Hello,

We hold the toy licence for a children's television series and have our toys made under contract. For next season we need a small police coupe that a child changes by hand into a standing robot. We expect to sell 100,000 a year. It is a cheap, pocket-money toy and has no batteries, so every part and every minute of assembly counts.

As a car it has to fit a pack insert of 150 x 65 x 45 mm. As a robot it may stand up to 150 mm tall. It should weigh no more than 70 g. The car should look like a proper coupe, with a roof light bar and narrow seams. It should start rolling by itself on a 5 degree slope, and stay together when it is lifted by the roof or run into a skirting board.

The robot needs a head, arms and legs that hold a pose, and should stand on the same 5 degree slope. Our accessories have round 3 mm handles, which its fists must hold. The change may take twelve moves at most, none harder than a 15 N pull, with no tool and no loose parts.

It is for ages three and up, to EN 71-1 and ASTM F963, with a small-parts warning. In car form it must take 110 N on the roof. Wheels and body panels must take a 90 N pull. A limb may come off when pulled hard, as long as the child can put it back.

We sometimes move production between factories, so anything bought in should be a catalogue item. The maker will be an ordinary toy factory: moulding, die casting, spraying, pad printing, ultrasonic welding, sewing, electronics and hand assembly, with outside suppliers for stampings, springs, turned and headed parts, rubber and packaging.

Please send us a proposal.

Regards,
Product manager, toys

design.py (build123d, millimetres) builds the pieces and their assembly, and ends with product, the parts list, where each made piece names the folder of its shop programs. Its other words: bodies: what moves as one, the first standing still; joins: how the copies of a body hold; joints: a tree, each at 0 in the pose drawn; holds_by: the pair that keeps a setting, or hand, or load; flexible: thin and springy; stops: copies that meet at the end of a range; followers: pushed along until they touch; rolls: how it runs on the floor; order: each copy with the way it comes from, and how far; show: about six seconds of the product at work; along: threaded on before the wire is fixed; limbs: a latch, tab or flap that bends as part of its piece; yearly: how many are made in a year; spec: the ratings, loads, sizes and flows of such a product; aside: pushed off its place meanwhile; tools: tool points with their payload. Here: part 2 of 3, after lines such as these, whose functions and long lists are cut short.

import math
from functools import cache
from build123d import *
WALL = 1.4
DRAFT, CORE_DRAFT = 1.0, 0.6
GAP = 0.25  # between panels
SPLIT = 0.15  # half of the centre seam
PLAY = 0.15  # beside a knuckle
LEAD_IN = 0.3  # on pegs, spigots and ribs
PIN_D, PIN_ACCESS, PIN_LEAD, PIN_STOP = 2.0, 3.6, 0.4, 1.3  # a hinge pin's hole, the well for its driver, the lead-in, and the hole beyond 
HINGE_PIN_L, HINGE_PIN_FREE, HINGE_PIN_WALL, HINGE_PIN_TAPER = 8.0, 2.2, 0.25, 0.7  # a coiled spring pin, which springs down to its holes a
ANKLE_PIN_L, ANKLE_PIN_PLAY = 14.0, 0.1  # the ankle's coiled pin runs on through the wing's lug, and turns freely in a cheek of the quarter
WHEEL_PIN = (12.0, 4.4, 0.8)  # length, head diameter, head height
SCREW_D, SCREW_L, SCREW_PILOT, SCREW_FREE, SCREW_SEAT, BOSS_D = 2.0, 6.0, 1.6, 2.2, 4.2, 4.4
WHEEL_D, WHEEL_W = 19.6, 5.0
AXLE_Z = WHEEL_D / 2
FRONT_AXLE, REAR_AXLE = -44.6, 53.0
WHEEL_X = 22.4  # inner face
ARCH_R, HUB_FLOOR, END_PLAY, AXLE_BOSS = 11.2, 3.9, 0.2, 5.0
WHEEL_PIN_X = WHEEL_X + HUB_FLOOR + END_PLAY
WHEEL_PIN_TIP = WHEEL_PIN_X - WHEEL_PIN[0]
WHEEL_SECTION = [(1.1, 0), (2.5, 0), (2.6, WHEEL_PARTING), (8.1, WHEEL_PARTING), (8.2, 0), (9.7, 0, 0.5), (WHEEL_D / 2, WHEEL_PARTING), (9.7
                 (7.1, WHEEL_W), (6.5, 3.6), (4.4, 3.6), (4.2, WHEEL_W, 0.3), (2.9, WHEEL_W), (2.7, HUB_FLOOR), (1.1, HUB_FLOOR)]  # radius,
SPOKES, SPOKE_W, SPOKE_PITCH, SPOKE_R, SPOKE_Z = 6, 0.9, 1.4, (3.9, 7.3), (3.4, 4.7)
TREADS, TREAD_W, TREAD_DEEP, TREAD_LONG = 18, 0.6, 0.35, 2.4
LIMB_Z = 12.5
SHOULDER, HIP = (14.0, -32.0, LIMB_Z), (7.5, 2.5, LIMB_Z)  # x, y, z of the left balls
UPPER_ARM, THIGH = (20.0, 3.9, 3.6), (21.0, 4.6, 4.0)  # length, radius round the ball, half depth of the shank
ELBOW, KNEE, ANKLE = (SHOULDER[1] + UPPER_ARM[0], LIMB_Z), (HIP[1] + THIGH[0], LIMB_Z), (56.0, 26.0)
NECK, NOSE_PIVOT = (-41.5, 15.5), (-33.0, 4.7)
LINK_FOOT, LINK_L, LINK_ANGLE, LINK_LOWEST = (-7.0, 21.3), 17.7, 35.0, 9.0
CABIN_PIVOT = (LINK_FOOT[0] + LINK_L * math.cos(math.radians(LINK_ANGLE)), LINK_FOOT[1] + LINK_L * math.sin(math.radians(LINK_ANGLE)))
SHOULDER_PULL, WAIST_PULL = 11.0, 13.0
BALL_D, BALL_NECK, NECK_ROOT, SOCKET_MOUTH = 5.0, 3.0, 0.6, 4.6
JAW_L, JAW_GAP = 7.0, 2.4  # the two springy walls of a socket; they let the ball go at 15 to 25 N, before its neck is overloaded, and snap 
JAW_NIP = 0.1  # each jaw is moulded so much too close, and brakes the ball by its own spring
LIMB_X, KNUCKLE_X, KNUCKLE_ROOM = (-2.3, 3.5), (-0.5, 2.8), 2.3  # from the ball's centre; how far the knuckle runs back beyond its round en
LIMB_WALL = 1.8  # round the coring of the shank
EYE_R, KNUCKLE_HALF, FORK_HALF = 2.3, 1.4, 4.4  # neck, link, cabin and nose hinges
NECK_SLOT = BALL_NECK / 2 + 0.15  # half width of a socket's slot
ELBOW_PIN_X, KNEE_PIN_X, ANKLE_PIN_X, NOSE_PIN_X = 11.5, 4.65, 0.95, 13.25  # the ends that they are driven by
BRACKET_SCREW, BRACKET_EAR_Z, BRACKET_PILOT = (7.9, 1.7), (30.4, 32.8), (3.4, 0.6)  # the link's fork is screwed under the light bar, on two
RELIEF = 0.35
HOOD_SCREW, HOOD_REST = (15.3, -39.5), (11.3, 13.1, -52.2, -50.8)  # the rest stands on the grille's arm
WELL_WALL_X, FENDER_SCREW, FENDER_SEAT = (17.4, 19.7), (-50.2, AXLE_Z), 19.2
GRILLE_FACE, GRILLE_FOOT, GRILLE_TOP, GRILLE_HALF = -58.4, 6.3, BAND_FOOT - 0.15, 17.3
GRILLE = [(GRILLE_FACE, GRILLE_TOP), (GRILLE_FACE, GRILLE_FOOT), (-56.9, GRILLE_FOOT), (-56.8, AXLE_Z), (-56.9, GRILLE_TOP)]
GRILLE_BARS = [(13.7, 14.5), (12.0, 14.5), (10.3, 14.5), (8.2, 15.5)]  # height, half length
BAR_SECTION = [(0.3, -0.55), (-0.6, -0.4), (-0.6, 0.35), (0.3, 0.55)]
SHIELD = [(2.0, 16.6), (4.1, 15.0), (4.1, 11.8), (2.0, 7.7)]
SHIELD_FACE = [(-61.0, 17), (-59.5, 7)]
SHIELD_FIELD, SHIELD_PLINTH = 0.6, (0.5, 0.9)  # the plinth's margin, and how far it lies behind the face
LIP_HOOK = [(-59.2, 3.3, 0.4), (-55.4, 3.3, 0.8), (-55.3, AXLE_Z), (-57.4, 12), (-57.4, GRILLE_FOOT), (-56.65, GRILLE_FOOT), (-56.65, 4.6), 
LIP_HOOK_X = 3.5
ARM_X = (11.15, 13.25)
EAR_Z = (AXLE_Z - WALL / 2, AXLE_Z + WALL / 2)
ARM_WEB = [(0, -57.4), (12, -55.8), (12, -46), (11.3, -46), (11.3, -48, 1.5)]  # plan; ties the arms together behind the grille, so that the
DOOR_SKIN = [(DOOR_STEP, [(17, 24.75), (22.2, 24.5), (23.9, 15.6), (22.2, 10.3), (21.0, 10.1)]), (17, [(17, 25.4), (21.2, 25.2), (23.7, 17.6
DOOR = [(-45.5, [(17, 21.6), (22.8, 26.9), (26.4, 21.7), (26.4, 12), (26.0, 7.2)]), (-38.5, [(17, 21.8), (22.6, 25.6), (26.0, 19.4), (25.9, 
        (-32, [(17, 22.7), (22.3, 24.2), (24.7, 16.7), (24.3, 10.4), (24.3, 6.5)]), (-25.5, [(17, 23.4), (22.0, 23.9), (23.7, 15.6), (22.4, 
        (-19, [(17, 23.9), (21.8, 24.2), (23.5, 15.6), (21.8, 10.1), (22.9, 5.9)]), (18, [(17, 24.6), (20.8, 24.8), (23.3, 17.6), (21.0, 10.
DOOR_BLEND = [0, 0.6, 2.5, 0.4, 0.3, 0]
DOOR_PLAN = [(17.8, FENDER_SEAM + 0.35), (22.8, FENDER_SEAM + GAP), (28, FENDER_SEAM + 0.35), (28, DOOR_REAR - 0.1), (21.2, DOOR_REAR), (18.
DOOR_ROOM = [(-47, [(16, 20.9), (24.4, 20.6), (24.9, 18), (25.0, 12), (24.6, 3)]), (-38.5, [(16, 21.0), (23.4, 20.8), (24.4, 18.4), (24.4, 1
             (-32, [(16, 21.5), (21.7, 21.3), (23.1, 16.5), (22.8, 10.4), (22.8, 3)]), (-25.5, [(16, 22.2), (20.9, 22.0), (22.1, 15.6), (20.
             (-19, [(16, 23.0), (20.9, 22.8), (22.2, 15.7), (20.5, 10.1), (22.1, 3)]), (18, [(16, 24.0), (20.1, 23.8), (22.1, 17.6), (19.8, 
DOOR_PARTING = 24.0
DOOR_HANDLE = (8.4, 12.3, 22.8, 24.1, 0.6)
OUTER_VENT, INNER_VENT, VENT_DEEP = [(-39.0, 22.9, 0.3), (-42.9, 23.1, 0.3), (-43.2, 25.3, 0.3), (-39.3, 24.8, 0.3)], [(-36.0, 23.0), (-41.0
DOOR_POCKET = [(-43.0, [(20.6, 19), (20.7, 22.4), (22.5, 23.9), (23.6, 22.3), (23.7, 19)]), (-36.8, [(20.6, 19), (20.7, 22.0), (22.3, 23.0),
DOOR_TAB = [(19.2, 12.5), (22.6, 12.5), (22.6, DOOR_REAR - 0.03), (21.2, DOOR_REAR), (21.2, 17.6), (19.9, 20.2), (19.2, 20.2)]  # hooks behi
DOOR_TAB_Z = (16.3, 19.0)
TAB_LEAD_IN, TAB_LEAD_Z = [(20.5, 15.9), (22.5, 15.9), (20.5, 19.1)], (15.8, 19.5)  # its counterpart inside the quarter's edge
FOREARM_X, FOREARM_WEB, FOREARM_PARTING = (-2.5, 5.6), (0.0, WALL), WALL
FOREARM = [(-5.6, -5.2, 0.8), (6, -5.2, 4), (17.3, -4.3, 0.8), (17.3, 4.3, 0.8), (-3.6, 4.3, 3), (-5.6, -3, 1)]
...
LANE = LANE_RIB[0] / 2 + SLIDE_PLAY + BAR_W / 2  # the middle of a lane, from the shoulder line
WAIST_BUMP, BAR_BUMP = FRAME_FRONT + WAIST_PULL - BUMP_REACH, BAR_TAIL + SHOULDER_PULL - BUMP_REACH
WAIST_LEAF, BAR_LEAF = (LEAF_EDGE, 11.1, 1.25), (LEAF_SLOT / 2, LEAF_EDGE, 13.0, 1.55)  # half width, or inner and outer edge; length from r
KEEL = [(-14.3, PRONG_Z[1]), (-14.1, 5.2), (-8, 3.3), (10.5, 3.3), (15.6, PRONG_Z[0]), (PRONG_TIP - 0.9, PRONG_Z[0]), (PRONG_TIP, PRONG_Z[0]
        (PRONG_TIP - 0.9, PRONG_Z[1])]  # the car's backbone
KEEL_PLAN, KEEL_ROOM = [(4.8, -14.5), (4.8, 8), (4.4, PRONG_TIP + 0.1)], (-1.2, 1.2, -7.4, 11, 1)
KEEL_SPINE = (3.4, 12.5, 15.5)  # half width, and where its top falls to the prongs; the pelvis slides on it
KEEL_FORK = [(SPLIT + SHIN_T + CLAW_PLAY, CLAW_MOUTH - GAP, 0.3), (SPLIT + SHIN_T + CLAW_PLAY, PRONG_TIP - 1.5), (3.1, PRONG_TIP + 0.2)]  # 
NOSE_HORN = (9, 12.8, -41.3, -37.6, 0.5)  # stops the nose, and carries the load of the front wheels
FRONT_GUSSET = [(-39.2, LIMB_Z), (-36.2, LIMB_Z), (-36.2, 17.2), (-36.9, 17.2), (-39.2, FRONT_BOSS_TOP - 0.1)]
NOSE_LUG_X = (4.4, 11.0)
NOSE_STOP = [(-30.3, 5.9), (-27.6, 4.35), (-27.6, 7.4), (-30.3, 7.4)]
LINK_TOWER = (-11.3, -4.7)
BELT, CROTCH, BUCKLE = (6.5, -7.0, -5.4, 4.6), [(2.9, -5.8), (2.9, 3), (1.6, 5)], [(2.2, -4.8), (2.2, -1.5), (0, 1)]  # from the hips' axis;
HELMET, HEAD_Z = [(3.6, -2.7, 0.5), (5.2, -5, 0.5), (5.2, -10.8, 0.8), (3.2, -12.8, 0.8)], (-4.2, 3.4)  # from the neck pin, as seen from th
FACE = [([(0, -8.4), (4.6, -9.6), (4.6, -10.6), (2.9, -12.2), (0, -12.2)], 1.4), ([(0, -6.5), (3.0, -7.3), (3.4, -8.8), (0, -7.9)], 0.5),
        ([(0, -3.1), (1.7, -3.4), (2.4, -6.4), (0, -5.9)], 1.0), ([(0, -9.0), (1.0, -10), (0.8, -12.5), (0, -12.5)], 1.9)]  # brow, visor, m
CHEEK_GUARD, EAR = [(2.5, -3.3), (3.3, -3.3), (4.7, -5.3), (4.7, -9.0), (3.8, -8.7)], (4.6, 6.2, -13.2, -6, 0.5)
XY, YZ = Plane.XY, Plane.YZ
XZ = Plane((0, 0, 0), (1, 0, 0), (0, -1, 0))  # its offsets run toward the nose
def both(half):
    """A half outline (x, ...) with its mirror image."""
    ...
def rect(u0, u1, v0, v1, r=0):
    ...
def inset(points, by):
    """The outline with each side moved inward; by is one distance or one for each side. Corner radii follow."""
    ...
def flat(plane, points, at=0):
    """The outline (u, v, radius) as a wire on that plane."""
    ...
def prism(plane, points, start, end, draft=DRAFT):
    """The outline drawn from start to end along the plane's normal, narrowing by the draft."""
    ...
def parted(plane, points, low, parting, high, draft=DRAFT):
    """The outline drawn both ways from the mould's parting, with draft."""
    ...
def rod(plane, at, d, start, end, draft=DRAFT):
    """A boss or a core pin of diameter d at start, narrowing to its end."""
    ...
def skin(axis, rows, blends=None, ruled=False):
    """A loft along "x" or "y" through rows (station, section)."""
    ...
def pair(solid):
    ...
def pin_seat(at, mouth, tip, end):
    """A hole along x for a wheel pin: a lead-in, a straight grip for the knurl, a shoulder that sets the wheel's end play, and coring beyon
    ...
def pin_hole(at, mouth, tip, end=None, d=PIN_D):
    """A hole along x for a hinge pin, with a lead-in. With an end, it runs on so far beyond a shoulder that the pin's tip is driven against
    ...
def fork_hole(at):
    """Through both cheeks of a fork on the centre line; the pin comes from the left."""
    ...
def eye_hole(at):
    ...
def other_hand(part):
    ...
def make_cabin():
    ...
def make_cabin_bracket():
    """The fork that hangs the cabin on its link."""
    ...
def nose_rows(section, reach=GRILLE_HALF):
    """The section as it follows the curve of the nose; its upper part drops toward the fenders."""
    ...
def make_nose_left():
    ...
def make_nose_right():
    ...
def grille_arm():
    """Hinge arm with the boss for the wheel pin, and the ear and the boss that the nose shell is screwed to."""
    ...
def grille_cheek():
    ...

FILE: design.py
@cache
def make_grille():
    face, (margin, behind) = [*SHIELD_FACE, (-55, 7), (-55, 17)], SHIELD_PLINTH
    with BuildPart() as p:
        add(skin("x", nose_rows(GRILLE)))
        add(parted(XY, rect(0.02 - GRILLE_HALF, GRILLE_HALF - 0.02, -65, -45), 5, AXLE_Z, 17, CORE_DRAFT), mode=Mode.INTERSECT)
        add([skin("x", nose_rows([(GRILLE_FACE + u, z + v) for u, v in BAR_SECTION], reach)) for z, reach in GRILLE_BARS])
        add(pair(grille_cheek()))
        add(prism(XZ, inset(both(SHIELD), -margin), -GRILLE_FACE - 0.6, 62, 3) & prism(YZ, [(y + behind, z) for y, z in [(SHIELD_FACE[0][0] - 0.15, 18), *face[1:3], (-55, 18)]], -6, 6, 0))
        add(prism(XZ, both(SHIELD), -GRILLE_FACE - 0.6, 62, 3) & prism(YZ, face, -6, 6, 0))
        add(prism(XZ, inset(both(SHIELD), SHIELD_FIELD + 0.2), 62, 58, 3) - prism(YZ, [(y + 0.25, z) for y, z in face], -6, 6, 0), mode=Mode.SUBTRACT)
        add(prism(YZ, LIP_HOOK, -5, 5, 0) & parted(XY, rect(-LIP_HOOK_X, LIP_HOOK_X, -61, -54), 2, AXLE_Z, 13, CORE_DRAFT))
        add(pair(grille_arm()))
        add(prism(XY, both(ARM_WEB), *EAR_Z, 0))
    return p.part


# ---- Door
def closed(rows, x):
    """Each section closed back to x along its underside, which has draft."""
    return [(y, [*section, (x, section[-1][1] - (section[-1][0] - x) * math.tan(math.radians(CORE_DRAFT)))]) for y, section in rows]


def door_room(grow=0.0):
    return skin("y", [(y, inset(section, -grow)) for y, section in closed(DOOR_ROOM, 16)], ruled=True)


def door_peg(place, seat):
    """A straight peg on a foot that seats on the forearm."""
    at, x = (ELBOW[0] + place[0], LIMB_Z + place[1]), SHOULDER[0] + seat
    with BuildPart() as p:
        add([rod(YZ, at, PEG_FOOT, 21.5, x), rod(YZ, at, PEG_D, x, x - WALL, 0)])
        chamfer(p.faces().sort_by(Axis.X)[0].edges(), LEAD_IN)
    return p.part


@cache
def make_door_left():
    rows, axle, web = closed(DOOR, 17), (FRONT_AXLE, AXLE_Z), SHOULDER[0] + FOREARM_WEB[1]
    screw = (ELBOW[0] + DOOR_SCREW, LIMB_Z)
    flare, panel = skin("y", rows[:-1], DOOR_BLEND), skin("y", closed(DOOR_SKIN, 16.5), DOOR_BLEND, ruled=True)
    with BuildPart() as p:
        add(flare)
        add(prism(YZ, OUTER_VENT, 26, 22.8, 2) - flare.moved(Pos(-VENT_DEEP, 0, 0)), mode=Mode.SUBTRACT)
        add(prism(YZ, INNER_VENT, 17.5, 22.2, 2) - flare.moved(Pos(1.5 * VENT_DEEP, 0, 0)), mode=Mode.SUBTRACT)
        add(skin("y", rows[-2:], DOOR_BLEND, ruled=True))
        add([panel, prism(YZ, rect(*DOOR_HANDLE), 21, 23, 5) & panel.moved(Pos(RELIEF, 0, 0))])
        add(prism(XY, DOOR_PLAN, 0, 30, 0), mode=Mode.INTERSECT)
        add(door_room(), mode=Mode.SUBTRACT)
        add([rod(YZ, axle, 2 * ARCH_R + 0.2, DOOR_PARTING, end, -DRAFT) for end in (16, 30)], mode=Mode.SUBTRACT)
        add(skin("y", DOOR_POCKET, ruled=True), mode=Mode.SUBTRACT)
        add([rod(YZ, screw, BOSS_D + 0.2, 21.7, web), *(door_peg(*peg) for peg in DOOR_PEGS)])
        add(rod(YZ, screw, SCREW_PILOT + 0.05, web, 20.9, CORE_DRAFT), mode=Mode.SUBTRACT)
        add(prism(XY, DOOR_TAB, *DOOR_TAB_Z, 0))
    return p.part


def make_door_right():
    return other_hand(make_door_left())


# ---- Rear quarter
@cache
def quarter_body(depth=0.0):
    """Deck and side; with a depth, the room so far inside, which is open below and toward the centre."""
    by = [depth] * 6 + [-2 * bool(depth)] * 2
    return skin("y", [(y, inset(section, by)) for y, section in closed(QUARTER, -1)], QUARTER_BLEND)


def quarter_room(wall):
    with BuildPart() as p:
        add(quarter_body(wall))
        add(skin("y", [(y, inset(section, [wall + 0.1] * 4 + [-2])) for y, section in FLANK[1:]], FLANK_BLEND, ruled=True) & prism(YZ, inset(FLANK_ROOM, wall), 15, 29))
        add(prism(XY, inset(TAIL_PLAN, [-3, 0, wall, wall, wall, -2]), 0, 40, 0), mode=Mode.INTERSECT)
        add(prism(YZ, inset(REAR_WELL, -wall), 29, WELL_X - wall), mode=Mode.SUBTRACT)
        add(prism(YZ, inset([(58, HEEL[0][1]), *HEEL[1:3], (58, HEEL[3][1] + 1)], wall), -1, HEEL_X - wall))
    return p.part


def tab_lead_in():
    return prism(XY, TAB_LEAD_IN, *TAB_LEAD_Z, 0)


def ankle_cheek():
    """A knuckle beside the wing's lug. Under the deck it runs on into the wall."""
    face, end = ANKLE_CHEEK_X
    return [rod(YZ, ANKLE, ANKLE_CHEEK_D + 0.1, face, WELL_X + 2, -DRAFT) & quarter_room(WALL / 2), rod(YZ, ANKLE, ANKLE_CHEEK_D, face, end)]


def ankle_cheek_hole():
    return pin_hole(ANKLE, ANKLE_CHEEK_X[0], ANKLE_PIN_X + ANKLE_PIN_L, d=HINGE_PIN_FREE + ANKLE_PIN_PLAY)


@cache
def make_quarter_left():
    (x0, x1), axle, cheek = RAMP_X, (REAR_AXLE, AXLE_Z), HIP[0] + KNUCKLE_X[1] + PLAY
    stud, stud_r, stud_z = RAIL_STUD
    with BuildPart() as p:
        add(quarter_body())
        add(skin("y", FLANK, FLANK_BLEND, ruled=True) & prism(YZ, SCOOP, 17, 29))
        add(skin("x", RAIL, [0, 0.6, 0.8, 0], ruled=True))
        add(skin("x", [(x, [(y - 0.6, z + 0.3), (y, z - 0.3), (y + 0.6, z + 0.3)]) for x, y, z in RAIL_GROOVE], ruled=True), mode=Mode.SUBTRACT)
        add(prism(XZ, RAIL_END, -33, -28, 0), mode=Mode.SUBTRACT)
        with Locations((*stud, stud_z)):
            Sphere(stud_r, arc_size1=0, align=(Align.CENTER, Align.CENTER, Align.MIN))
        add(skin("y", [(y, [(x0 - 1.2, RAMP_FOOT), (x0, z), (x1, z - 0.2), (x1 + 1.8, RAMP_FOOT)]) for y, z in RAMP], [0, 0.5, 0.5, 0]))
        add(prism(XY, DECK_PAD, 27.2, 29.0, 15))
        add(prism(XY, RAMP_ARROW, 30, 33, -10) & prism(YZ, [(32, 32.05), (37, 31.3), (37, 34), (32, 34)], 0, 14, 0), mode=Mode.SUBTRACT)
        add([prism(XY, [(x, y + LOUVRE_Y + k * LOUVRE_PITCH) for x, y in LOUVRE], LOUVRE_Z - k * LOUVRE_FALL - 0.9, LOUVRE_Z - k * LOUVRE_FALL, 5) for k in range(LOUVRES)])
        add(prism(XY, TAIL_PLAN, 0, 40, 0), mode=Mode.INTERSECT)
        add([prism(YZ, HEEL, SPLIT, HEEL_X), prism(XY, TAIL_LAMP, *TAIL_LAMP_Z, 0)])
        add([prism(YZ, REAR_WELL, 29, WELL_X), prism(YZ, SILL, 29, 15, CORE_DRAFT)], mode=Mode.SUBTRACT)
        add(quarter_room(WALL), mode=Mode.SUBTRACT)
        add([prism(XY, WINDOW_BAY, 24, 40, 0), prism(YZ, WINDOW_NOTCH, 15, 25, 0)], mode=Mode.SUBTRACT)
        add(prism(YZ, rect(*ANKLE_SLOT), -1, ANKLE_CHEEK_X[0]), mode=Mode.SUBTRACT)
        add(ankle_cheek())
        add(ankle_cheek_hole(), mode=Mode.SUBTRACT)
        add([rod(YZ, at, BOSS_D + 0.35, root, SHIN_SEAT) for at, root in zip(SHIN_SCREWS, (24.0, WELL_X - 0.5))])
        add([rod(YZ, at, SCREW_PILOT + 0.05, SHIN_SEAT, floor, CORE_DRAFT) for at, floor in zip(SHIN_SCREWS, (23.2, WELL_X - 1.2))], mode=Mode.SUBTRACT)
        add(rod(YZ, KNEE, AXLE_BOSS + 0.2, 21.4, cheek))
        add([pin_hole(KNEE, cheek, KNEE_PIN_X + HINGE_PIN_L, 20), tab_lead_in()], mode=Mode.SUBTRACT)
        add([rod(YZ, axle, AXLE_BOSS + 0.2, WELL_X - 0.5, end) for end in (WHEEL_X - END_PLAY, WHEEL_PIN_TIP - 1.5)])
        add(pin_seat(axle, WHEEL_X - END_PLAY, WHEEL_PIN_TIP, WHEEL_PIN_TIP - 0.4), mode=Mode.SUBTRACT)
    return p.part


def make_quarter_right():
    return other_hand(make_quarter_left())


# ---- Inner shin, roof hoop and wing
def cap_body(depth=0.0):
    """The knee cap, whose floor stops the knee straight; with a depth, the room so far inside."""
    floor, rows = LIMB_Z + THIGH[2] - 0.02, []
    for x, top in CAP:
        lean = x * math.tan(math.radians(CORE_DRAFT))
        section = [*top, (top[-1][0] + 0.8, floor + lean), (QUARTER_FRONT + 0.4 + lean, floor + lean), (QUARTER_FRONT + 0.3 + lean, 25.6)]
        rows.append((x - bool(depth), inset(section, depth)))
    side = inset([(-3, 15), *CAP_SIDE, (-3, 36.5)], [0, depth, depth, 0, 0])
    return skin("x", rows, [0.3, 4, 1.5, 0.3, 0.3, 0]) & prism(XZ, side, -32, -10, 0)


def cap_openings():
    """The notch in the knee cap's rear edge, and the slot for the hoop's key."""
    return [prism(YZ, CAP_NOTCH, -1, CAP_NOTCH_X) & prism(YZ, rect(20, 28.9, 29, 38), -1, 6, 0),
            prism(YZ, rect(HOOP_KEY[0] - 0.1, HOOP_KEY[1] + 0.1, 33, 38), -1, HOOP_KEY[2] + 0.1, CORE_DRAFT)]


def claw():
    """The pocket for a prong of the keel. The shin's plate is its inner wall."""
    (low, high), floor, wall = (PRONG_Z[0] - CLAW_PLAY, PRONG_Z[1] + CLAW_PLAY), PRONG_TIP + PRONG_ROOM, SPLIT + SHIN_T
    pocket = [(CLAW_MOUTH - 1, low), (floor, low, 0.4), (floor, high, 0.4), (CLAW_MOUTH + 0.6, high), (CLAW_MOUTH - 1, high + 1.1)]
    with BuildPart() as p:
        add(prism(YZ, CLAW, SPLIT, CLAW_X, CORE_DRAFT))
        add(prism(YZ, pocket, wall, CLAW_X + 0.1, -CORE_DRAFT), mode=Mode.SUBTRACT)
        add(prism(XY, CLAW_LEAD_IN, low, high, 0), mode=Mode.SUBTRACT)
    return p.part


def shin_body():
    cheek, stop = HIP[0] + KNUCKLE_X[0] - PLAY, KNEE[0] + THIGH[2] + 0.05
    with BuildPart() as p:
        add(prism(YZ, SHIN_PLATE, SPLIT, SPLIT + SHIN_T))
        add([cap_body(), claw(), prism(YZ, CABIN_SEAT, SPLIT, CABIN_SEAT_X, CORE_DRAFT)])
        add(prism(YZ, rect(stop, stop + KNEE_STOP, 7, 17.6), SPLIT, HIP[0] + KNUCKLE_X[1], CORE_DRAFT))
        add(cap_body(WALL), mode=Mode.SUBTRACT)
        add(cap_openings(), mode=Mode.SUBTRACT)
        add([rod(YZ, KNEE, CHEEK_D + 0.2, SPLIT, cheek), rod(YZ, ANKLE, CHEEK_D + 0.2, SPLIT, ANKLE_LUG_X[0] - PLAY)])
        add([rod(YZ, at, PIN_ACCESS + 0.2, 0, seat) for at, seat in ((KNEE, KNEE_PIN_X), (ANKLE, ANKLE_PIN_X))], mode=Mode.SUBTRACT)
        add([pin_hole(KNEE, KNEE_PIN_X, cheek), pin_hole(ANKLE, ANKLE_PIN_X, ANKLE_LUG_X[0])], mode=Mode.SUBTRACT)
        add([rod(YZ, at, CUP_D + 0.4, SPLIT, SHIN_SEAT) for at in SHIN_SCREWS])
        add([rod(YZ, at, SCREW_SEAT + 0.5, 0, SHIN_SEAT - WALL) for at in SHIN_SCREWS], mode=Mode.SUBTRACT)
        add([rod(YZ, at, SCREW_FREE, 0, SHIN_SEAT, 0) for at in SHIN_SCREWS], mode=Mode.SUBTRACT)
    return p.part


@cache
def make_shin_left():
    y, z, wide, high = LEG_TAB
    with BuildPart() as p:
        add(shin_body())
        add(prism(YZ, rect(y - wide / 2, y + wide / 2, z - high / 2, z + high / 2, 0.6), SPLIT, -LEG_TAB_L, 0))
        chamfer(p.faces().sort_by(Axis.X)[0].edges(), 0.4)
    return p.part


@cache
def make_shin_right():
    """Its slot is long enough for the tab to leave on the arc of either hip."""
    y, z, _, high = LEG_TAB
    with BuildPart() as p:
        add(shin_body())
        with BuildSketch(Plane.YZ):
            with Locations((y, z)):
                SlotOverall(LEG_SLOT_L, high - LEG_NIP)
        extrude(amount=SPLIT + SHIN_T, mode=Mode.SUBTRACT)
        mirror(about=Plane.YZ, mode=Mode.REPLACE)
    return p.part


def over_cap(lift, out):
    """All that lies under the knee cap's top raised by lift, and within its side moved out."""
    rows = [(x, [*((y, z + lift) for y, z in top), (top[-1][0], 24), (10, 24), (10, top[0][1] + lift + 0.1)]) for x, top in CAP]
    return skin("x", rows, [0, 4, 0, 0, 0, 0]) & prism(XZ, inset([(-3, 15), *CAP_SIDE[:2], (10.6, 40), (-3, 40)], [0, -out, -out, 0, 0]), -32, -9, 0)


@cache
def make_hoop_left():
    y0, y1, long = HOOP_KEY
    with BuildPart() as p:
        add(over_cap(HOOP_T, HOOP_T - 0.1))
        add(prism(XY, HOOP, 28, 40, 0), mode=Mode.INTERSECT)
        top = p.faces().sort_by(Axis.Z)[-1]
        fillet([e for e in top.edges() if e.center().X < HOOP[5][0]], HOOP_EDGE)
        add([over_cap(0.03, 0.03), over_cap(-HOOP_LIP, 3)], mode=Mode.SUBTRACT)
        add(prism(XY, rect(SPLIT + 0.3, long, y0, y1), 36.2, 34.4, 0))
    return p.part


def make_hoop_right():
    return other_hand(make_hoop_left())


def end_plate():
    with BuildPart() as p:
        with BuildSketch(Plane.YZ):
            add(Face(flat(XY, END_PLATE)))
        extrude(amount=END_PLATE_X[1] + 1, dir=(1, 0, 0))
        add(prism(XY, rect(*END_PLATE_X, 40, 57), 28, 37, CORE_DRAFT), mode=Mode.INTERSECT)
        fillet([e for f in p.faces() if abs(f.normal_at().X) > 0.9 for e in f.edges()], 0.4)
    return p.part


def ankle_hole():
    return pin_hole(ANKLE, ANKLE_LUG_X[0] + 0.05, ANKLE_LUG_X[1])


@cache
def make_wing_left():
    with BuildPart() as p:
        add(skin("x", WING, WING_BLEND))
        add(prism(XY, rect(SPLIT + 0.02, 22, 40, 58), 27, 37, CORE_DRAFT), mode=Mode.INTERSECT)
        fillet(p.faces().sort_by(Axis.X)[0].edges().sort_by(Axis.Z)[1:], WING_EDGE)
        add(skin("x", WING_OUTER, WING_BLEND, ruled=True))
        add(end_plate())
        add(prism(XY, WING_LAMP, 29.9, 32.2, 1))
        add(prism(XY, WING_ROOM, 27, 32.2), mode=Mode.SUBTRACT)
        add(prism(YZ, ANKLE_LUG, 4, 12, 0) & prism(XY, rect(*ANKLE_LUG_X, 48, 60), 30.5, 23, CORE_DRAFT))
        add(ankle_hole(), mode=Mode.SUBTRACT)
    return p.part


def make_wing_right():
    return other_hand(make_wing_left())

# ---- Limbs
def socket_cup(way):
    """The hollow of the upper (1) or lower (-1) jaw, as moulded: it fits the ball once the jaw has sprung back by the nip."""
    ball = Solid.make_sphere(BALL_D / 2, Plane((0, 0, -way * JAW_NIP), x_dir=(0, 0, -way), z_dir=(0, 1, 0)))
    return ball & prism(XY, rect(-BALL_D, BALL_D, -BALL_D, BALL_D), way * JAW_GAP / 4, way * BALL_D, 0)


def limb(length, head, shank):
    """A link with two springy jaws round the ball at its origin, and a knuckle at its far end. The draft of its outside runs from the inner face."""
    (inner, outer), mouth = LIMB_X, -math.sqrt(BALL_D**2 - SOCKET_MOUTH**2) / 2
    side = [(-head, -head, head), (head + 1, -head, 2), (head + 4, -shank, 2), (length + shank, -shank, shank)]
    gap = [(-head - 1, -JAW_GAP / 2), (JAW_L, -JAW_GAP / 2, 1), (JAW_L, JAW_GAP / 2, 1), (-head - 1, JAW_GAP / 2)]
    with BuildPart() as p:
        add(prism(YZ, side + [(y, -z, r) for y, z, r in reversed(side)], inner, outer, CORE_DRAFT))
        add([prism(YZ, gap, NECK_SLOT, end, -CORE_DRAFT) for end in (inner - 0.1, outer + 0.1)], mode=Mode.SUBTRACT)
        add([socket_cup(1), socket_cup(-1)], mode=Mode.SUBTRACT)
        add(rod(YZ, (0, 0), SOCKET_MOUTH, mouth + 0.02, inner - 0.1, -18), mode=Mode.SUBTRACT)
        add(rod(YZ, (0, 0), SOCKET_MOUTH, mouth + 0.02, 0, 0), mode=Mode.SUBTRACT)
        add(prism(YZ, rect(-head - 1, 0, -NECK_SLOT - 0.05, NECK_SLOT + 0.05), inner - 0.1, NECK_SLOT), mode=Mode.SUBTRACT)
        add(prism(YZ, rect(length - shank - KNUCKLE_ROOM, length + shank + 1, -6, 6), inner - 0.1, KNUCKLE_X[0], 0), mode=Mode.SUBTRACT)
        add(prism(YZ, rect(length - shank - KNUCKLE_ROOM, length + shank + 1, -6, 6), KNUCKLE_X[1], outer + 0.1, 0), mode=Mode.SUBTRACT)
        add(prism(YZ, rect(JAW_L + 2.8, length - shank - KNUCKLE_ROOM - WALL, LIMB_WALL - shank, shank - LIMB_WALL, 0.8), inner - 0.1, outer - LIMB_WALL), mode=Mode.SUBTRACT)
        add(pin_hole((length, 0), *KNUCKLE_X), mode=Mode.SUBTRACT)
    return p.part


@cache
def make_upper_arm():
    return limb(*UPPER_ARM)


@cache
def make_thigh():
    return limb(*THIGH)


def elbow_slot():
    """Its floor stops the elbow straight, and its end wall at a right angle."""
    depth = UPPER_ARM[2] + 0.05
    return prism(XY, rect(KNUCKLE_X[0] - PLAY, KNUCKLE_X[1] + PLAY, -8, depth - 0.05), -depth, 6, -CORE_DRAFT)


def elbow_hole():
    mouth = ELBOW_PIN_X - SHOULDER[0]
    return pin_hole((0, 0), mouth, mouth + HINGE_PIN_L, ELBOW_PAD[1])


def fist_bore():
    y, d = FIST_BORE
    return rod(XY, (FOREARM_PARTING, y), d + 0.1, 6, -4.5, CORE_DRAFT)


@cache
def make_forearm_left():
    (inner, outer), (fist_in, fist_out), ((rear_peg, _), (front_peg, _)) = FOREARM_X, FIST_X, DOOR_PEGS
    with BuildPart() as p:
        add(parted(YZ, FOREARM, inner, FOREARM_PARTING, outer))
        add(parted(YZ, rect(*WRIST), -1, FOREARM_PARTING, 3.8))
        add(parted(YZ, FIST, fist_in, FOREARM_PARTING, fist_out))
        with BuildSketch(Plane.YZ.offset(fist_in)):
            with Locations((sum(FINGER_Y) / 2, -0.3)):
                with GridLocations(0, FINGER_PITCH, 1, FINGERS - 1):
                    Rectangle(FINGER_Y[1] - FINGER_Y[0], 0.4)
        extrude(amount=0.35, mode=Mode.SUBTRACT)
        add(prism(YZ, rect(*THUMB), fist_in + 0.1, inner, 0))
        add(fist_bore(), mode=Mode.SUBTRACT)
        add([prism(YZ, rect(*FOREARM_POCKET), face, web) for face, web in zip((inner - 0.1, outer + 0.1), FOREARM_WEB)], mode=Mode.SUBTRACT)
        add([rod(YZ, (DOOR_SCREW, 0), SCREW_FREE, *FOREARM_WEB, 0), rod(YZ, rear_peg, PEG_D + PEG_PLAY, *FOREARM_WEB, 0)], mode=Mode.SUBTRACT)
        with BuildSketch(Plane.YZ.offset(outer)):
            with Locations(front_peg):
                SlotCenterToCenter(0.3, PEG_D + PEG_PLAY)
        extrude(amount=-WALL - 0.2, mode=Mode.SUBTRACT)
        add(rod(YZ, (0, 0), ELBOW_PAD[0], outer, ELBOW_PAD[1]))
        add([elbow_slot(), elbow_hole()], mode=Mode.SUBTRACT)
    return p.part


def make_forearm_right():
    return other_hand(make_forearm_left())


# ---- Torso and what it guides
def torso_channels(way):
    """The guides of the shoulder bars and of the pelvis in the half above (1) or below (-1) the limbs' plane."""
    with BuildPart() as p:
        with BuildSketch(Plane.XY.offset(LIMB_Z)):
            with Locations((0, SHOULDER[1])):
                Rectangle(30, 2 * LANE + BAR_W + 2 * SLIDE_PLAY)
                Rectangle(2 * (FRAME_HALF + SLIDE_PLAY), TORSO[-1][1] - SHOULDER[1], align=(Align.CENTER, Align.MIN))
        extrude(amount=way * (BAR_T + SLIDE_PLAY))
    return p.part


def lane_rib(way, half, high):
    """The rib between the shoulder bars, on the roof (1) or the floor (-1) of their channel."""
    foot, wide = LIMB_Z + way * (BAR_T + SLIDE_PLAY), LANE_RIB[0] / 2
    section = [(-wide, 0), (-wide, high, 0.2), (wide, high, 0.2), (wide, 0)]
    return prism(YZ, [(SHOULDER[1] + y, foot - way * z, *r) for y, z, *r in section], -half, half, 0)


def torso_half(way):
    with BuildPart() as p:
        add(prism(XY, both(TORSO), LIMB_Z, LIMB_Z + way * TORSO_T))
        fillet(p.faces().sort_by(Axis.Z)[-1 if way > 0 else 0].edges(), 0.5)
        add(torso_channels(way), mode=Mode.SUBTRACT)
        add(lane_rib(way, TORSO[0][0] - 0.1, LANE_RIB[1]))
    return p.part


def bump(at, face, way, ramps, grow=0.0):
    """The section of a detent's bump, which rises along way from the face of its guide; grown, that of the notch which takes it."""
    half, high = BUMP_TOP / 2 + grow, BUMP_H + grow
    before, behind = (high / math.tan(math.radians(angle)) for angle in ramps)
    return [(at - half - before, face), (at - half, face + way * high), (at + half, face + way * high), (at + half + behind, face)]


def bar_leaf(s):
    """The plan (x from, x to, tip, root) of the leaf over the left (1) or right (-1) shoulder bar."""
    inner, outer, long, _ = BAR_LEAF
    middle = SHOULDER[1] - s * LANE + 0.3
    return (*sorted((s * inner, s * outer)), middle - 0.9, middle + long)


def waist_leaf():
    """The plan (x from, x to, root, tip) of the leaf under the pelvis."""
    half, long, _ = WAIST_LEAF
    return (-half, half, WAIST_BUMP - long, WAIST_BUMP + BUMP_TOP / 2 + BUMP_H)


def leaf_root(x0, x1, root, way, face, thick, back, relief):
    """What is cut away beyond a leaf's root, which lies toward way along y: the fillet under its back, and the round ends of its two slots."""
    up, ends = math.copysign(1, back - face), sorted((root - way * 2, root + way * relief))
    blend = rect(*sorted((root - way * 2, root + way * LEAF_FILLET)), *sorted((face + up * thick, back + up * 2)), LEAF_FILLET)
    return [prism(YZ, blend, x0, x1, 0), *(prism(XY, rect(x, x + LEAF_SLOT, *ends, LEAF_SLOT / 2), face, back, 0) for x in (x0 - LEAF_SLOT, x1))]


def front_boss():
    """It hangs from the chest down to an ear of the back half, and carries the horn that stops the nose."""
    (x, y), r = FRONT_SCREW, BOSS_D / 2
    with BuildPart() as p:
        add(parted(XY, [(x - r, y - r, 1.5), (x + r, y - r, 0.5), (x + r, y + r, 0.5), (x - r, y + r, 0.5)], FRONT_EAR_Z[1], LIMB_Z, FRONT_BOSS_TOP))
        add(parted(XY, rect(*NOSE_HORN), EAR_Z[1] + 0.05, LIMB_Z, FRONT_BOSS_TOP))
        add(prism(YZ, FRONT_GUSSET, 5, 12, 0) & prism(XY, rect(x - r + 0.2, x + r - 0.3, -41, -36), LIMB_Z, 18))
        add(rod(XY, FRONT_SCREW, SCREW_PILOT + 0.05, FRONT_EAR_Z[1], FRONT_EAR_Z[0] + SCREW_L + 0.5, CORE_DRAFT), mode=Mode.SUBTRACT)
    return p.part


def front_ear():
    (x, y), r, wall = FRONT_SCREW, BOSS_D / 2, TORSO[0][1]
    with BuildPart() as p:
        add(prism(XY, [(x - r, y - r, 1.5), (x + r, y - r, 1.5), (x + r, wall + 2.2), (x - r, wall + 2.2)], *FRONT_EAR_Z[::-1]))
        add(prism(XY, rect(x - r, x + r - 0.1, wall - 0.15, wall + 1.2), FRONT_EAR_Z[1], LIMB_Z))
        add(rod(XY, FRONT_SCREW, SCREW_FREE, *FRONT_EAR_Z, 0), mode=Mode.SUBTRACT)
    return p.part


@cache
def make_torso_front():
    (ny, nz), (ly, lz), top, gap = NECK, LINK_FOOT, LIMB_Z + TORSO_T, KNUCKLE_HALF + PLAY
    lean, floor = math.tan(math.radians(LINK_LOWEST)), ly - (EYE_R + 0.05) / math.cos(math.radians(LINK_LOWEST))
    post_end, roof = LIMB_Z - BAR_T - SLIDE_PLAY, LIMB_Z + BAR_T + SLIDE_PLAY
    leaves = {s: bar_leaf(s) for s in (1, -1)}
    with BuildPart() as p:
        add(torso_half(1))
        # a leaf with a bump over each shoulder bar
        add([prism(XY, rect(x0 - LEAF_SLOT, x1 + LEAF_SLOT, tip - LEAF_SLOT, root), roof, top, 0) for x0, x1, tip, root in leaves.values()], mode=Mode.SUBTRACT)
        add(lane_rib(1, BAR_LEAF[1] + LEAF_SLOT, LANE_RIB[1]), mode=Mode.SUBTRACT)
        add([prism(XY, rect(*plan), roof, roof + BAR_LEAF[3], 0) for plan in leaves.values()])
        add([cut for x0, x1, _, root in leaves.values() for cut in leaf_root(x0, x1, root, 1, roof, BAR_LEAF[3], top, BAR_RELIEF)], mode=Mode.SUBTRACT)
        add([prism(XZ, bump(s * BAR_BUMP, roof, -1, BAR_RAMPS[::s]), -tip, -tip - 1.8, 0) for s, (_, _, tip, _) in leaves.items()])
        # neck fork; the floor of its slot stops the head both ways
        add(prism(YZ, [(TORSO[0][1] + 1.2, nz - EYE_R), (TORSO[0][1] + 1.2, top), (ny - EYE_R, top, EYE_R), (ny - EYE_R, nz - EYE_R, EYE_R)], -FORK_HALF, FORK_HALF, 0))
        add(prism(XY, rect(-gap, gap, ny - 3, ny + EYE_R + 0.05), 10, 20, 0), mode=Mode.SUBTRACT)
        # tower for the cabin link, whose slanted floor stops the link both ways
        tower = prism(YZ, [(LINK_TOWER[0], top - 0.6), (LINK_TOWER[1], top - 0.6), (LINK_TOWER[1], lz + EYE_R, EYE_R), (LINK_TOWER[0], lz + EYE_R, 1)], -5, 5, 0)
        add(tower & prism(XY, rect(-FORK_HALF - 0.05, FORK_HALF + 0.05, *LINK_TOWER), top - 0.6, 25, CORE_DRAFT))
        add(prism(XY, rect(-gap + 0.04, gap - 0.04, -12, 0), top, 25, -CORE_DRAFT) & prism(YZ, [(floor + (lz - top) * lean, top), (0, top), (0, 25), (floor + (lz - 25) * lean, 25)], -3, 3, 0), mode=Mode.SUBTRACT)
        add([fork_hole(NECK), fork_hole(LINK_FOOT)], mode=Mode.SUBTRACT)
        add(rod(XY, WAIST_POST, BOSS_D + 0.1, top - 2, post_end))
        add([rod(XY, at, SPIGOT[0], LIMB_Z, LIMB_Z - SPIGOT[1], 0) for at in TORSO_SCREWS])
        chamfer(p.edges().filter_by_position(Axis.Z, post_end - 0.01, LIMB_Z - SPIGOT[1] + 0.01).filter_by(lambda e: e.bounding_box().size.Z < 0.01), LEAD_IN)
        add([rod(XY, at, SCREW_PILOT + 0.05, z, 16.9, CORE_DRAFT) for at, z in [(WAIST_POST, post_end), *((at, LIMB_Z - SPIGOT[1]) for at in TORSO_SCREWS)]], mode=Mode.SUBTRACT)
        add(pair(front_boss()))
    return p.part


def nose_pin_hole():
    return pin_hole(NOSE_PIVOT, NOSE_LUG_X[1], NOSE_PIN_X - HINGE_PIN_L, NOSE_LUG_X[0])


def keel():
    """The beam under pelvis and hips, which ends in a fork round both shin plates."""
    (half, crest, end), top = KEEL_SPINE, LIMB_Z - BAR_T - SLIDE_PLAY
    with BuildPart() as p:
        add(prism(YZ, KEEL, -6, 6, 0) & prism(XY, both(KEEL_PLAN), KEEL[0][1], 3, CORE_DRAFT))
        add(prism(YZ, [(TORSO[-1][1] - 1, PRONG_Z[1]), (TORSO[-1][1] - 1, top), (crest, top, 3), (end, PRONG_Z[1])], -half - 1, half + 1, 0) & prism(XY, rect(-half, half, -10, 20), PRONG_Z[1], top + 1))
        add([prism(XY, rect(*KEEL_ROOM), PRONG_Z[1] - 0.2, 3, -DRAFT), prism(XY, both(KEEL_FORK), PRONG_Z[1], 3, -CORE_DRAFT)], mode=Mode.SUBTRACT)
    return p.part


@cache
def make_torso_back():
    (py, pz), back, floor = NOSE_PIVOT, LIMB_Z - TORSO_T, LIMB_Z - BAR_T - SLIDE_PLAY
    x0, x1, wide, high = BAR_LUG
    groove = prism(XY, rect(x0 - 0.05, x1 + SHOULDER_PULL + 0.05, -LANE - wide / 2 - GAP, -LANE + wide / 2 + GAP), floor, floor - high - 0.1)
    lug = prism(YZ, [(py - EYE_R, back + 0.6), (py - EYE_R, pz - EYE_R, EYE_R), (py + EYE_R, pz - EYE_R, EYE_R), (py + EYE_R, back + 0.6)], 4, 12, 0)
    left, right, root, tip = waist_leaf()
    with BuildPart() as p:
        add(torso_half(-1))
        add([lane_rib(-1, -BAR_TAIL, BAR_T + SLIDE_PLAY), keel()])
        add(pair(front_ear()))
        # the leaf with its bump under the pelvis
        add(prism(XY, rect(left - LEAF_SLOT, right + LEAF_SLOT, root, tip + LEAF_SLOT), floor, back, 0), mode=Mode.SUBTRACT)
        add([prism(XY, rect(left, right, root, tip), floor, floor - WAIST_LEAF[2], 0), prism(YZ, bump(WAIST_BUMP, floor, 1, WAIST_RAMPS), left, right, 0)])
        add(leaf_root(left, right, root, -1, floor, WAIST_LEAF[2], back, WAIST_RELIEF), mode=Mode.SUBTRACT)
        add([groove.moved(Pos(0, SHOULDER[1]) * Rot(0, 0, turn)) for turn in (0, 180)], mode=Mode.SUBTRACT)
        add(pair(lug & prism(XY, rect(*NOSE_LUG_X, py - 3, py + 3), back + 0.6, 2, CORE_DRAFT)))
        add(pair(prism(YZ, NOSE_STOP, NOSE_LUG_X[1] - WALL, ARM_X[1], 0)))
        add(pair(nose_pin_hole()), mode=Mode.SUBTRACT)
        add([rod(XY, at, SPIGOT[0] + 0.2, LIMB_Z, LIMB_Z - SPIGOT[1], 0) for at in TORSO_SCREWS], mode=Mode.SUBTRACT)
        add([rod(XY, at, SCREW_SEAT, z, KEEL[2][1] - 0.1, -DRAFT) for at, z in TORSO_SEATS], mode=Mode.SUBTRACT)
        add([rod(XY, at, SCREW_FREE, back, LIMB_Z, 0) for at, _ in TORSO_SEATS], mode=Mode.SUBTRACT)
    return p.part


def ball_stud(face, centre):
    """A ball on a neck that is rounded into the face it stands on."""
    r, foot = BALL_NECK / 2, BALL_NECK / 2 + NECK_ROOT + 0.1
    with BuildPart() as p:
        with BuildSketch():
            add(Face(flat(XY, [(face - 0.5, 0), (face - 0.5, foot + 0.2), (face - 0.1, foot), (face + 0.1, r, NECK_ROOT), (centre, r), (centre, 0)])))
        revolve(axis=Axis.X)
        add(Solid.make_sphere(BALL_D / 2, Plane((centre, 0, 0), x_dir=(0, 1, 0), z_dir=(1, 0, 0))))
    return p.part


@cache
def make_shoulder_bar():
    """About the middle of the shoulder line. The right bar is the same piece turned round, and runs in the other lane."""
    (x0, x1, wide, high), crank = BAR_LUG, BAR_T - LANE_RIB[1]
    with BuildPart() as p:
        with BuildSketch():
            with Locations((BAR_CRANK[0], -LANE)):
                Rectangle(BAR_CRANK[1] - BAR_CRANK[0], LANE + BALL_D / 2, align=Align.MIN)
        extrude(amount=crank, both=True)
        add(ball_stud(BAR_CRANK[1], SHOULDER[0]) - [prism(XY, rect(0, BAR_CRANK[1] + 1, -4, 4), s * crank, s * 4, 0) for s in (1, -1)])
        with BuildSketch():
            with Locations((BAR_TAIL, -LANE)):
                Rectangle(BAR_CRANK[1] - BAR_TAIL, BAR_W, align=(Align.MIN, Align.CENTER))
        extrude(amount=BAR_T, both=True)
        add(prism(XY, rect(x0, x1, -LANE - wide / 2, -LANE + wide / 2), -BAR_T, -BAR_T - high, 0))
        add(prism(XZ, bump(BAR_BUMP, BAR_T + SLIDE_PLAY, -1, BAR_RAMPS, 0.05), 0, LANE + BAR_W, 0), mode=Mode.SUBTRACT)
    return p.part


@cache
def make_pelvis():
    """About the middle of the hip line. Its frame slides round the torso's post, which stops it both ways."""
    front, post, (half, y0, y1, deep) = FRAME_FRONT - HIP[1], WAIST_POST[1] - HIP[1], BELT
    with BuildPart() as p:
        with BuildSketch():
            with Locations((0, front)):
                Rectangle(2 * FRAME_HALF, y0 - front + 0.5, align=(Align.CENTER, Align.MIN))
            with Locations((0, post - WAIST_PULL / 2)):
                SlotCenterToCenter(WAIST_PULL - 0.1, BOSS_D + 0.3, rotation=90, mode=Mode.SUBTRACT)
        extrude(amount=BAR_T, both=True)
        add(prism(YZ, bump(WAIST_BUMP - HIP[1], -BAR_T - SLIDE_PLAY, 1, WAIST_RAMPS, 0.05), -FRAME_HALF, FRAME_HALF, 0), mode=Mode.SUBTRACT)
        add(parted(XY, rect(-half, half, y0, y1, 0.5), -BAR_T, 0, deep))
        add(parted(XY, both(CROTCH), -BAR_T, 0, deep - 0.3))
        add(prism(XY, both(BUCKLE), deep - 0.3, deep + 0.4, 15))
        add(pair(ball_stud(CROTCH[0][0], HIP[0])))
        add(prism(XY, inset(both(CROTCH), WALL), -BAR_T, deep - 0.3 - WALL), mode=Mode.SUBTRACT)
        add(prism(XY, rect(WALL - FRAME_HALF, FRAME_HALF - WALL, post + BOSS_D / 2 + WALL, y0 - 0.1, 0.5), -BAR_T, BAR_T - WALL), mode=Mode.SUBTRACT)
    return p.part


def knuckle(length, corner):
    """The outline (y, z) of a lever from its eye; the square corner meets the floor of the fork."""
    return [(-EYE_R, -EYE_R, 0 if corner < 0 else EYE_R), (length, -EYE_R), (length, EYE_R), (-EYE_R, EYE_R, 0 if corner > 0 else EYE_R)]


@cache
def make_head():
    """About the neck pin, upright: the crown points to -y and the face to +z."""
    back, face = HEAD_Z
    with BuildPart() as p:
        add(parted(XY, both(HELMET), back, 0, face, 3))
        add([prism(XY, both(half), face - 0.1, face + high, 8) for half, high in FACE])
        add(pair(prism(XY, CHEEK_GUARD, face - 0.1, face + 1.1, 5)))
        add(pair(parted(XY, rect(*EAR), -1.6, 0, 1.6, 5)))
        add(prism(YZ, [(-y, *rest) for y, *rest in knuckle(3.4, 1)], -KNUCKLE_HALF, KNUCKLE_HALF, 0))
        add(prism(XY, inset(both([q[:2] for q in HELMET]), WALL + 0.2), back, face - WALL), mode=Mode.SUBTRACT)
        add(eye_hole((0, 0)), mode=Mode.SUBTRACT)
    return p.part


@cache
def make_cabin_link():
    """About its pin in the torso, lying along y."""
    a, b, c, d = knuckle(LINK_L + EYE_R, -1)
    with BuildPart() as p:
        add(parted(YZ, [a, (*b, EYE_R), (*c, EYE_R), d], -KNUCKLE_HALF, 0, KNUCKLE_HALF, CORE_DRAFT))
        add([eye_hole((0, 0)), eye_hole((LINK_L, 0))], mode=Mode.SUBTRACT)
    return p.part


# ---- Wheel, pins and screw
@cache
def make_wheel():
    with BuildPart() as p:
        with BuildSketch(Plane.XZ):
            add(Face(flat(XY, WHEEL_SECTION)))
        revolve(axis=Axis.Z)
        with BuildSketch(Plane.XY.offset(SPOKE_Z[0])):
            with PolarLocations(sum(SPOKE_R) / 2, SPOKES):
                with GridLocations(0, SPOKE_PITCH, 1, 2):
                    Rectangle(SPOKE_R[1] - SPOKE_R[0], SPOKE_W)
        extrude(amount=SPOKE_Z[1] - SPOKE_Z[0], taper=6)
        with BuildSketch(Plane.XY.offset(WHEEL_W)):
            with PolarLocations(WHEEL_D / 2, TREADS):
                Rectangle(2 * TREAD_DEEP, TREAD_W)
        extrude(amount=-TREAD_LONG, mode=Mode.SUBTRACT)
    return p.part


def pin_profile(length, head_d, head_h):
    """(radius, z) from the tip to the crown; the head bears on z = 0."""
    r, big = PIN_D / 2, head_d / 2
    return [(0, -length), (r - 0.2, -length), (r, 0.3 - length), (r, 0), (big, 0), (big, head_h - 0.25), (big - 0.25, head_h), (0, head_h)]


@cache
def make_wheel_pin():
    with BuildPart() as p:
        with BuildSketch(Plane.XZ):
            Polygon(*pin_profile(*WHEEL_PIN), align=None)
        revolve(axis=Axis.Z)
    return p.part


def coiled_pin(length):
    """Coiled spring pin at its free size, from z = 0 down; its coils are drawn as one tube."""
    r = HINGE_PIN_FREE / 2
    with BuildPart() as p:
        with BuildSketch(Plane.XZ):
            Polygon((r - HINGE_PIN_WALL, 0), (r - HINGE_PIN_WALL, -length), (r - 0.15, -length), (r, HINGE_PIN_TAPER - length), (r, -HINGE_PIN_TAPER), (r - 0.15, 0), align=None)
        revolve(axis=Axis.Z)
    return p.part


@cache
def make_hinge_pin():
    return coiled_pin(HINGE_PIN_L)


@cache
def make_ankle_pin():
    return coiled_pin(ANKLE_PIN_L)


@cache
def make_screw():
    """Pan-head tapping screw 2 x 6, cross recess."""
    r = SCREW_D / 2
    with BuildPart() as p:
        with BuildSketch(Plane.XZ):
            Polygon((0, -SCREW_L), (0.2, -SCREW_L), (r, 1.6 - SCREW_L), (r, 0), (1.9, 0), (1.9, 0.95), (1.3, 1.65), (0, 1.65), align=None)
        revolve(axis=Axis.Z)
        with BuildSketch(Plane.XY.offset(1.65)):
            Rectangle(2.0, 0.45)
            Rectangle(0.45, 2.0)
        extrude(amount=-0.9, mode=Mode.SUBTRACT)
    return p.part


def along_x(x, at, way):
    """The place of a wheel, pin or screw on an axis across the car, its head toward way."""
    return Pos(x, *at) * Rot(0, 90 * way, 0)


def limb_place(side, ball):
    return Pos(side * ball[0], *ball[1:]) * Rot(0, 90 - 90 * side, 0)


if __name__ == "__main__":
    SIDES = (1, -1)
    AXLES = [(FRONT_AXLE, AXLE_Z), (REAR_AXLE, AXLE_Z)]
    pin, screw = make_hinge_pin(), make_screw()
    assembly = Compound(children=[
        Pos() * make_torso_front(),  # Torso front-1
        Pos() * make_torso_back(),  # Torso back-1
        *[Pos(0, *SHOULDER[1:]) * Rot(0, 0, turn) * make_shoulder_bar() for turn in (0, 180)],  # Shoulder bar
        Pos(0, *HIP[1:]) * make_pelvis(),  # Pelvis-1
        Pos(0, *NECK) * Rot(90, 0, 0) * make_head(),  # Head-1
        Pos(0, *LINK_FOOT) * Rot(LINK_ANGLE, 0, 0) * make_cabin_link(),  # Cabin link-1
        Pos() * make_cabin_bracket(),  # Cabin bracket-1
        Pos() * make_cabin(),  # Cabin-1
        Pos() * make_grille(),  # Grille-1
        Pos() * make_nose_left(),  # Nose left-1
        Pos() * make_nose_right(),  # Nose right-1
        *[limb_place(s, SHOULDER) * make_upper_arm() for s in SIDES],  # Upper arm
        Pos(SHOULDER[0], *ELBOW) * make_forearm_left(),  # Forearm left-1
        Pos(-SHOULDER[0], *ELBOW) * make_forearm_right(),  # Forearm right-1
        Pos() * make_door_left(),  # Door left-1
        Pos() * make_door_right(),  # Door right-1
        *[limb_place(s, HIP) * make_thigh() for s in SIDES],  # Thigh
        Pos() * make_shin_left(),  # Shin left-1
        Pos() * make_shin_right(),  # Shin right-1
        Pos() * make_quarter_left(),  # Quarter left-1
        Pos() * make_quarter_right(),  # Quarter right-1
        Pos() * make_hoop_left(),  # Hoop left-1
        Pos() * make_hoop_right(),  # Hoop right-1
        Pos() * make_wing_left(),  # Wing left-1
        Pos() * make_wing_right(),  # Wing right-1
        *[along_x(s * WHEEL_X, at, s) * make_wheel() for at in AXLES for s in SIDES],  # Wheel
        *[along_x(s * WHEEL_PIN_X, at, s) * make_wheel_pin() for at in AXLES for s in SIDES],  # Wheel pin
        *[along_x(FORK_HALF, at, 1) * pin for at in (NECK, LINK_FOOT)],  # Hinge pin
        *[along_x(s * NOSE_PIN_X, NOSE_PIVOT, s) * pin for s in SIDES],  # Hinge pin
        *[along_x(s * x, at, -s) * pin for x, at in ((ELBOW_PIN_X, ELBOW), (KNEE_PIN_X, KNEE)) for s in SIDES],  # Hinge pin
        along_x(FORK_HALF, CABIN_PIVOT, 1) * pin,  # Hinge pin-9
        *[along_x(s * ANKLE_PIN_X, ANKLE, -s) * make_ankle_pin() for s in SIDES],  # Ankle pin
        *[Pos(*at, z) * Rot(180, 0, 0) * screw for at, z in TORSO_SEATS],  # Screw
        *[Pos(s * HOOD_SCREW[0], HOOD_SCREW[1], EAR_Z[0]) * Rot(180, 0, 0) * screw for s in SIDES],  # Screw
        *[along_x(s * (SHOULDER[0] + FOREARM_WEB[0]), (ELBOW[0] + DOOR_SCREW, LIMB_Z), -s) * screw for s in SIDES],  # Screw
        *[along_x(s * (SHIN_SEAT - WALL), at, -s) * screw for s in SIDES for at in SHIN_SCREWS],  # Screw
        *[Pos(s * x, y, z) * Rot(180, 0, 0) * screw for (x, y), z in ((FRONT_SCREW, FRONT_EAR_Z[0]), (BRACKET_SCREW, BRACKET_EAR_Z[0])) for s in SIDES],  # Screw
        *[along_x(s * FENDER_SEAT, FENDER_SCREW, s) * screw for s in SIDES],  # Screw
    ])


BLUE, BLACK, GREY, WHITE = "#2236d8 plastic", "black plastic", "dark grey plastic", "white plastic"
MOULDED = {"Cabin": BLUE, "Grille": BLACK, "Wheel": BLACK, "Torso front": GREY, "Torso back": GREY, "Cabin link": GREY, "Cabin bracket": GREY, "Head": WHITE, "Upper arm": GREY, "Thigh": WHITE,
           **{f"{name} {side}": finish for name, finish in (("Nose", BLUE), ("Door", BLUE), ("Quarter", BLUE), ("Hoop", BLUE), ("Wing", BLUE), ("Shin", BLACK), ("Forearm", GREY))
              for side in ("left", "right")}}
NOSE_FOLD, CHEST = 150, {"cabin link": -25, "cabin": 18}
UNFOLDED = {"waist": WAIST_PULL, "nose": NOSE_FOLD, "left reach": SHOULDER_PULL, "right reach": SHOULDER_PULL}


def made(name, material, finish):
    return {"folder": name.lower().replace(" ", "_"), "material": material, "finish": finish}


def hinge(name, on, moves, x, at, span, holds_by, after=None, way=1):
    return {"name": name, "type": "hinge", "on": on, "moves": moves, "at": [x, *at], "axis": [way, 0, 0], "range": span, "holds_by": holds_by, "after": after or {}, "lifted": True}


def side_of(side, s, k):
    """Bodies, joins, joints and steps of one side: s is its sign along x, k the number of its copies."""
    far = "right" if s > 0 else "left"
    elbow_pin, knee_pin, ankle_pin = f"Hinge pin-{4 + k}", f"Hinge pin-{6 + k}", f"Ankle pin-{k}"
    door_screw, shin_screws = f"Screw-{5 + k}", [f"Screw-{6 + 2 * k}", f"Screw-{7 + 2 * k}"]
    shin, quarter, forearm, door, wing, hoop = (f"{name} {side}-1" for name in ("Shin", "Quarter", "Forearm", "Door", "Wing", "Hoop"))
    bar, upper_arm, thigh = f"Shoulder bar-{k}", f"Upper arm-{k}", f"Thigh-{k}"
    (x0, x1, tip, root), roof = bar_leaf(s), LIMB_Z + BAR_T + SLIDE_PLAY
    opened = {"waist": WAIST_PULL, "nose": NOSE_FOLD}
    arm_out, legs_apart = {**opened, f"{side} reach": SHOULDER_PULL}, {"waist": WAIST_PULL, f"{far} hip.turn": 10 * s}
    outward = lambda most, back: sorted([-s * most, s * back])
    inside, outside = [-s, 0, 0], [s, 0, 0]
    return {
        "bodies": {f"{side} bar": [bar], f"{side} upper arm": [upper_arm], f"{side} forearm": [forearm, door, elbow_pin, door_screw], f"{side} thigh": [thigh],
                   f"{side} shin": [shin, quarter, hoop, knee_pin, f"Wheel pin-{k + 2}", *shin_screws], f"{side} foot": [wing, ankle_pin],
                   f"{side} front wheel": [f"Wheel-{k}"], f"{side} rear wheel": [f"Wheel-{k + 2}"]},
        # a coiled pin grips eye and fork alike, and stays with the longer hole
        "joins": [[elbow_pin, forearm, "press"], [knee_pin, shin, "press"], [knee_pin, quarter, "press"], [ankle_pin, wing, "press"], [f"Hinge pin-{2 + k}", "Torso back-1", "press"],
                  [f"Wheel pin-{k}", "Grille-1", "press"], [f"Wheel pin-{k + 2}", quarter, "press"], [hoop, shin, "glue"]],
        "joints": [
            {"name": f"{side} reach", "type": "slide", "on": "torso", "moves": f"{side} bar", "at": [0, *SHOULDER[1:]], "axis": outside, "range": [0, SHOULDER_PULL],
             "after": opened, "holds_by": [bar, "Torso front-1"], "lifted": True},
            # on the balls, lean swings the limb backward, turn lifts it sideways and tilt twists it
            {"name": f"{side} shoulder", "type": "ball", "on": f"{side} bar", "moves": f"{side} upper arm", "at": [s * SHOULDER[0], *SHOULDER[1:]], "axis": [0, 0, 1],
             "range": {"lean": [-180, 15], "turn": outward(80, 0), "tilt": [-20, 20]}, "after": arm_out, "holds_by": [bar, upper_arm], "lifted": True},
            hinge(f"{side} elbow", f"{side} upper arm", f"{side} forearm", s * (SHOULDER[0] + sum(KNUCKLE_X) / 2), ELBOW, [0, 90], [elbow_pin, upper_arm], arm_out),
            {"name": f"{side} hip", "type": "ball", "on": "pelvis", "moves": f"{side} thigh", "at": [s * HIP[0], *HIP[1:]], "axis": [0, 0, 1],
             "range": {"lean": [-70, 80], "turn": outward(30, 0), "tilt": outward(5, 20)},
             "after": {**arm_out, **legs_apart, "cabin link": 60, "cabin": -50}, "holds_by": ["Pelvis-1", thigh], "lifted": True},
            hinge(f"{side} knee", f"{side} thigh", f"{side} shin", s * (HIP[0] + sum(KNUCKLE_X) / 2), KNEE, [0, 90], [knee_pin, thigh], legs_apart, -1),
            hinge(f"{side} ankle", f"{side} shin", f"{side} foot", s * ANKLE_LUG_X[0], ANKLE, [0, 90], [ankle_pin, shin], way=-1),
            *({"name": f"{side} {end} wheel", "type": "hinge", "on": on, "moves": f"{side} {end} wheel", "at": [s * (WHEEL_X + 2), y, AXLE_Z], "axis": [1, 0, 0]}
              for end, on, y in (("front", "nose", FRONT_AXLE), ("rear", f"{side} shin", REAR_AXLE)))],
        "leaf": {"name": f"{side} leaf", "of": "Torso front-1", "box": [[x0 - 0.1, tip - 0.2, roof - BUMP_H - 0.1], [x1 + 0.1, root - 0.05, roof + BAR_LEAF[3] + 0.1]],
                 "at": [(x0 + x1) / 2, root - 0.05, roof + BAR_LEAF[3] / 2], "axis": [-1, 0, 0], "range": [0, 4]},
        "follower": {"joint": f"{side} leaf", "between": [f"{side} leaf", bar], "toward": -1},
        "stops": [{"joint": f"{side} {joint}", "at": at, "between": between} for joint, ends, between in (
            ("reach", [SHOULDER_PULL], [bar, "Torso back-1"]), ("elbow", [0, 90], [upper_arm, forearm]), ("knee", [0, 90], [thigh, shin]), ("ankle", [90], [wing, quarter])) for at in ends],
        "arm": [{"group": f"{side} arm", "steps": [{"put": [forearm]}, {"put": [upper_arm], "from": [0, 0, 1], "travel": 12}, {"put": [elbow_pin], "from": inside, "travel": 10},
                                                   {"put": [door], "from": outside, "travel": 12}, {"put": [door_screw], "from": inside, "travel": 10}]}],
        "fit arm": {"put": [f"@{side} arm"], "from": outside, "travel": 15},
        "leg": {"group": f"{side} leg", "steps": [{"put": [shin]}, {"put": [hoop], "from": [0, 0, 1], "travel": 8}, {"put": [thigh], "from": outside, "travel": 20},
                                                  {"put": [quarter], "from": outside, "travel": 25}, {"put": shin_screws, "from": inside, "travel": 20},
                                                  {"put": [knee_pin], "from": inside, "travel": 15}, {"put": [wing], "from": [0, 0, 1], "travel": 15},
                                                  {"put": [ankle_pin], "from": inside, "travel": 18}, {"put": [f"Wheel-{k + 2}"], "from": outside, "travel": 10},
                                                  {"put": [f"Wheel pin-{k + 2}"], "from": outside, "travel": 15}]},
    }


LEFT, RIGHT = side_of("left", 1, 1), side_of("right", -1, 2)
UP, DOWN, TO_LEFT, TO_RIGHT = [0, 0, 1], [0, 0, -1], [1, 0, 0], [-1, 0, 0]
LEAF_ROOT, LEAF_FACE = waist_leaf()[2] + 0.05, LIMB_Z - BAR_T - SLIDE_PLAY
LEGS = [copy for side in (LEFT, RIGHT) for body, copies in side["bodies"].items() if body.endswith(("thigh", "shin", "foot", "rear wheel")) for copy in copies]
LEAF_DOWN = {"waist leaf": [0, 0, -BUMP_H]}
WAIST_OUT = {**LEAF_DOWN, **{copy: [0, WAIST_PULL, 0] for copy in ["Pelvis-1", *LEGS]}}  # the waist is pulled out over its detent while cabin and arms go on

product = {
    "name": "Transforming police car robot toy",
    "yearly": 100000,
    "pieces": {**{name: made(name, "PC/ABS" if name in ("Torso back", "Grille") else "ABS", finish) for name, finish in MOULDED.items()},  # keel and nose arms carry the load on the roof
               **{name: made(name, "acetal (POM)", GREY) for name in ("Pelvis", "Shoulder bar")},
               "Wheel pin": made("Wheel pin", "cold-heading steel C10C", "nickel"),
               "Hinge pin": {"bought": "coiled spring pin ISO 8751 2 x 8, light duty", "material": "stainless spring steel 301", "finish": "stainless steel", "grams": 0.09, "flexible": True},
               "Ankle pin": {"bought": "coiled spring pin ISO 8751 2 x 14, light duty", "material": "stainless spring steel 301", "finish": "stainless steel", "grams": 0.16, "flexible": True},
               "Screw": {"bought": "TAPPING 2x6"}},
    "bodies": {"torso": ["Torso front-1", "Torso back-1"], "pelvis": ["Pelvis-1"], "head": ["Head-1"], "link": ["Cabin link-1"],
               "cabin": ["Cabin-1", "Cabin bracket-1", "Hinge pin-9", "Screw-14", "Screw-15"],
               "nose": ["Grille-1", "Nose left-1", "Nose right-1", "Screw-4", "Screw-5", "Screw-16", "Screw-17", "Wheel pin-1", "Wheel pin-2"], **LEFT["bodies"], **RIGHT["bodies"]},
    "joins": [["Hinge pin-1", "Torso front-1", "press"], ["Hinge pin-2", "Torso front-1", "press"], ["Hinge pin-9", "Cabin bracket-1", "press"], *LEFT["joins"], *RIGHT["joins"]],
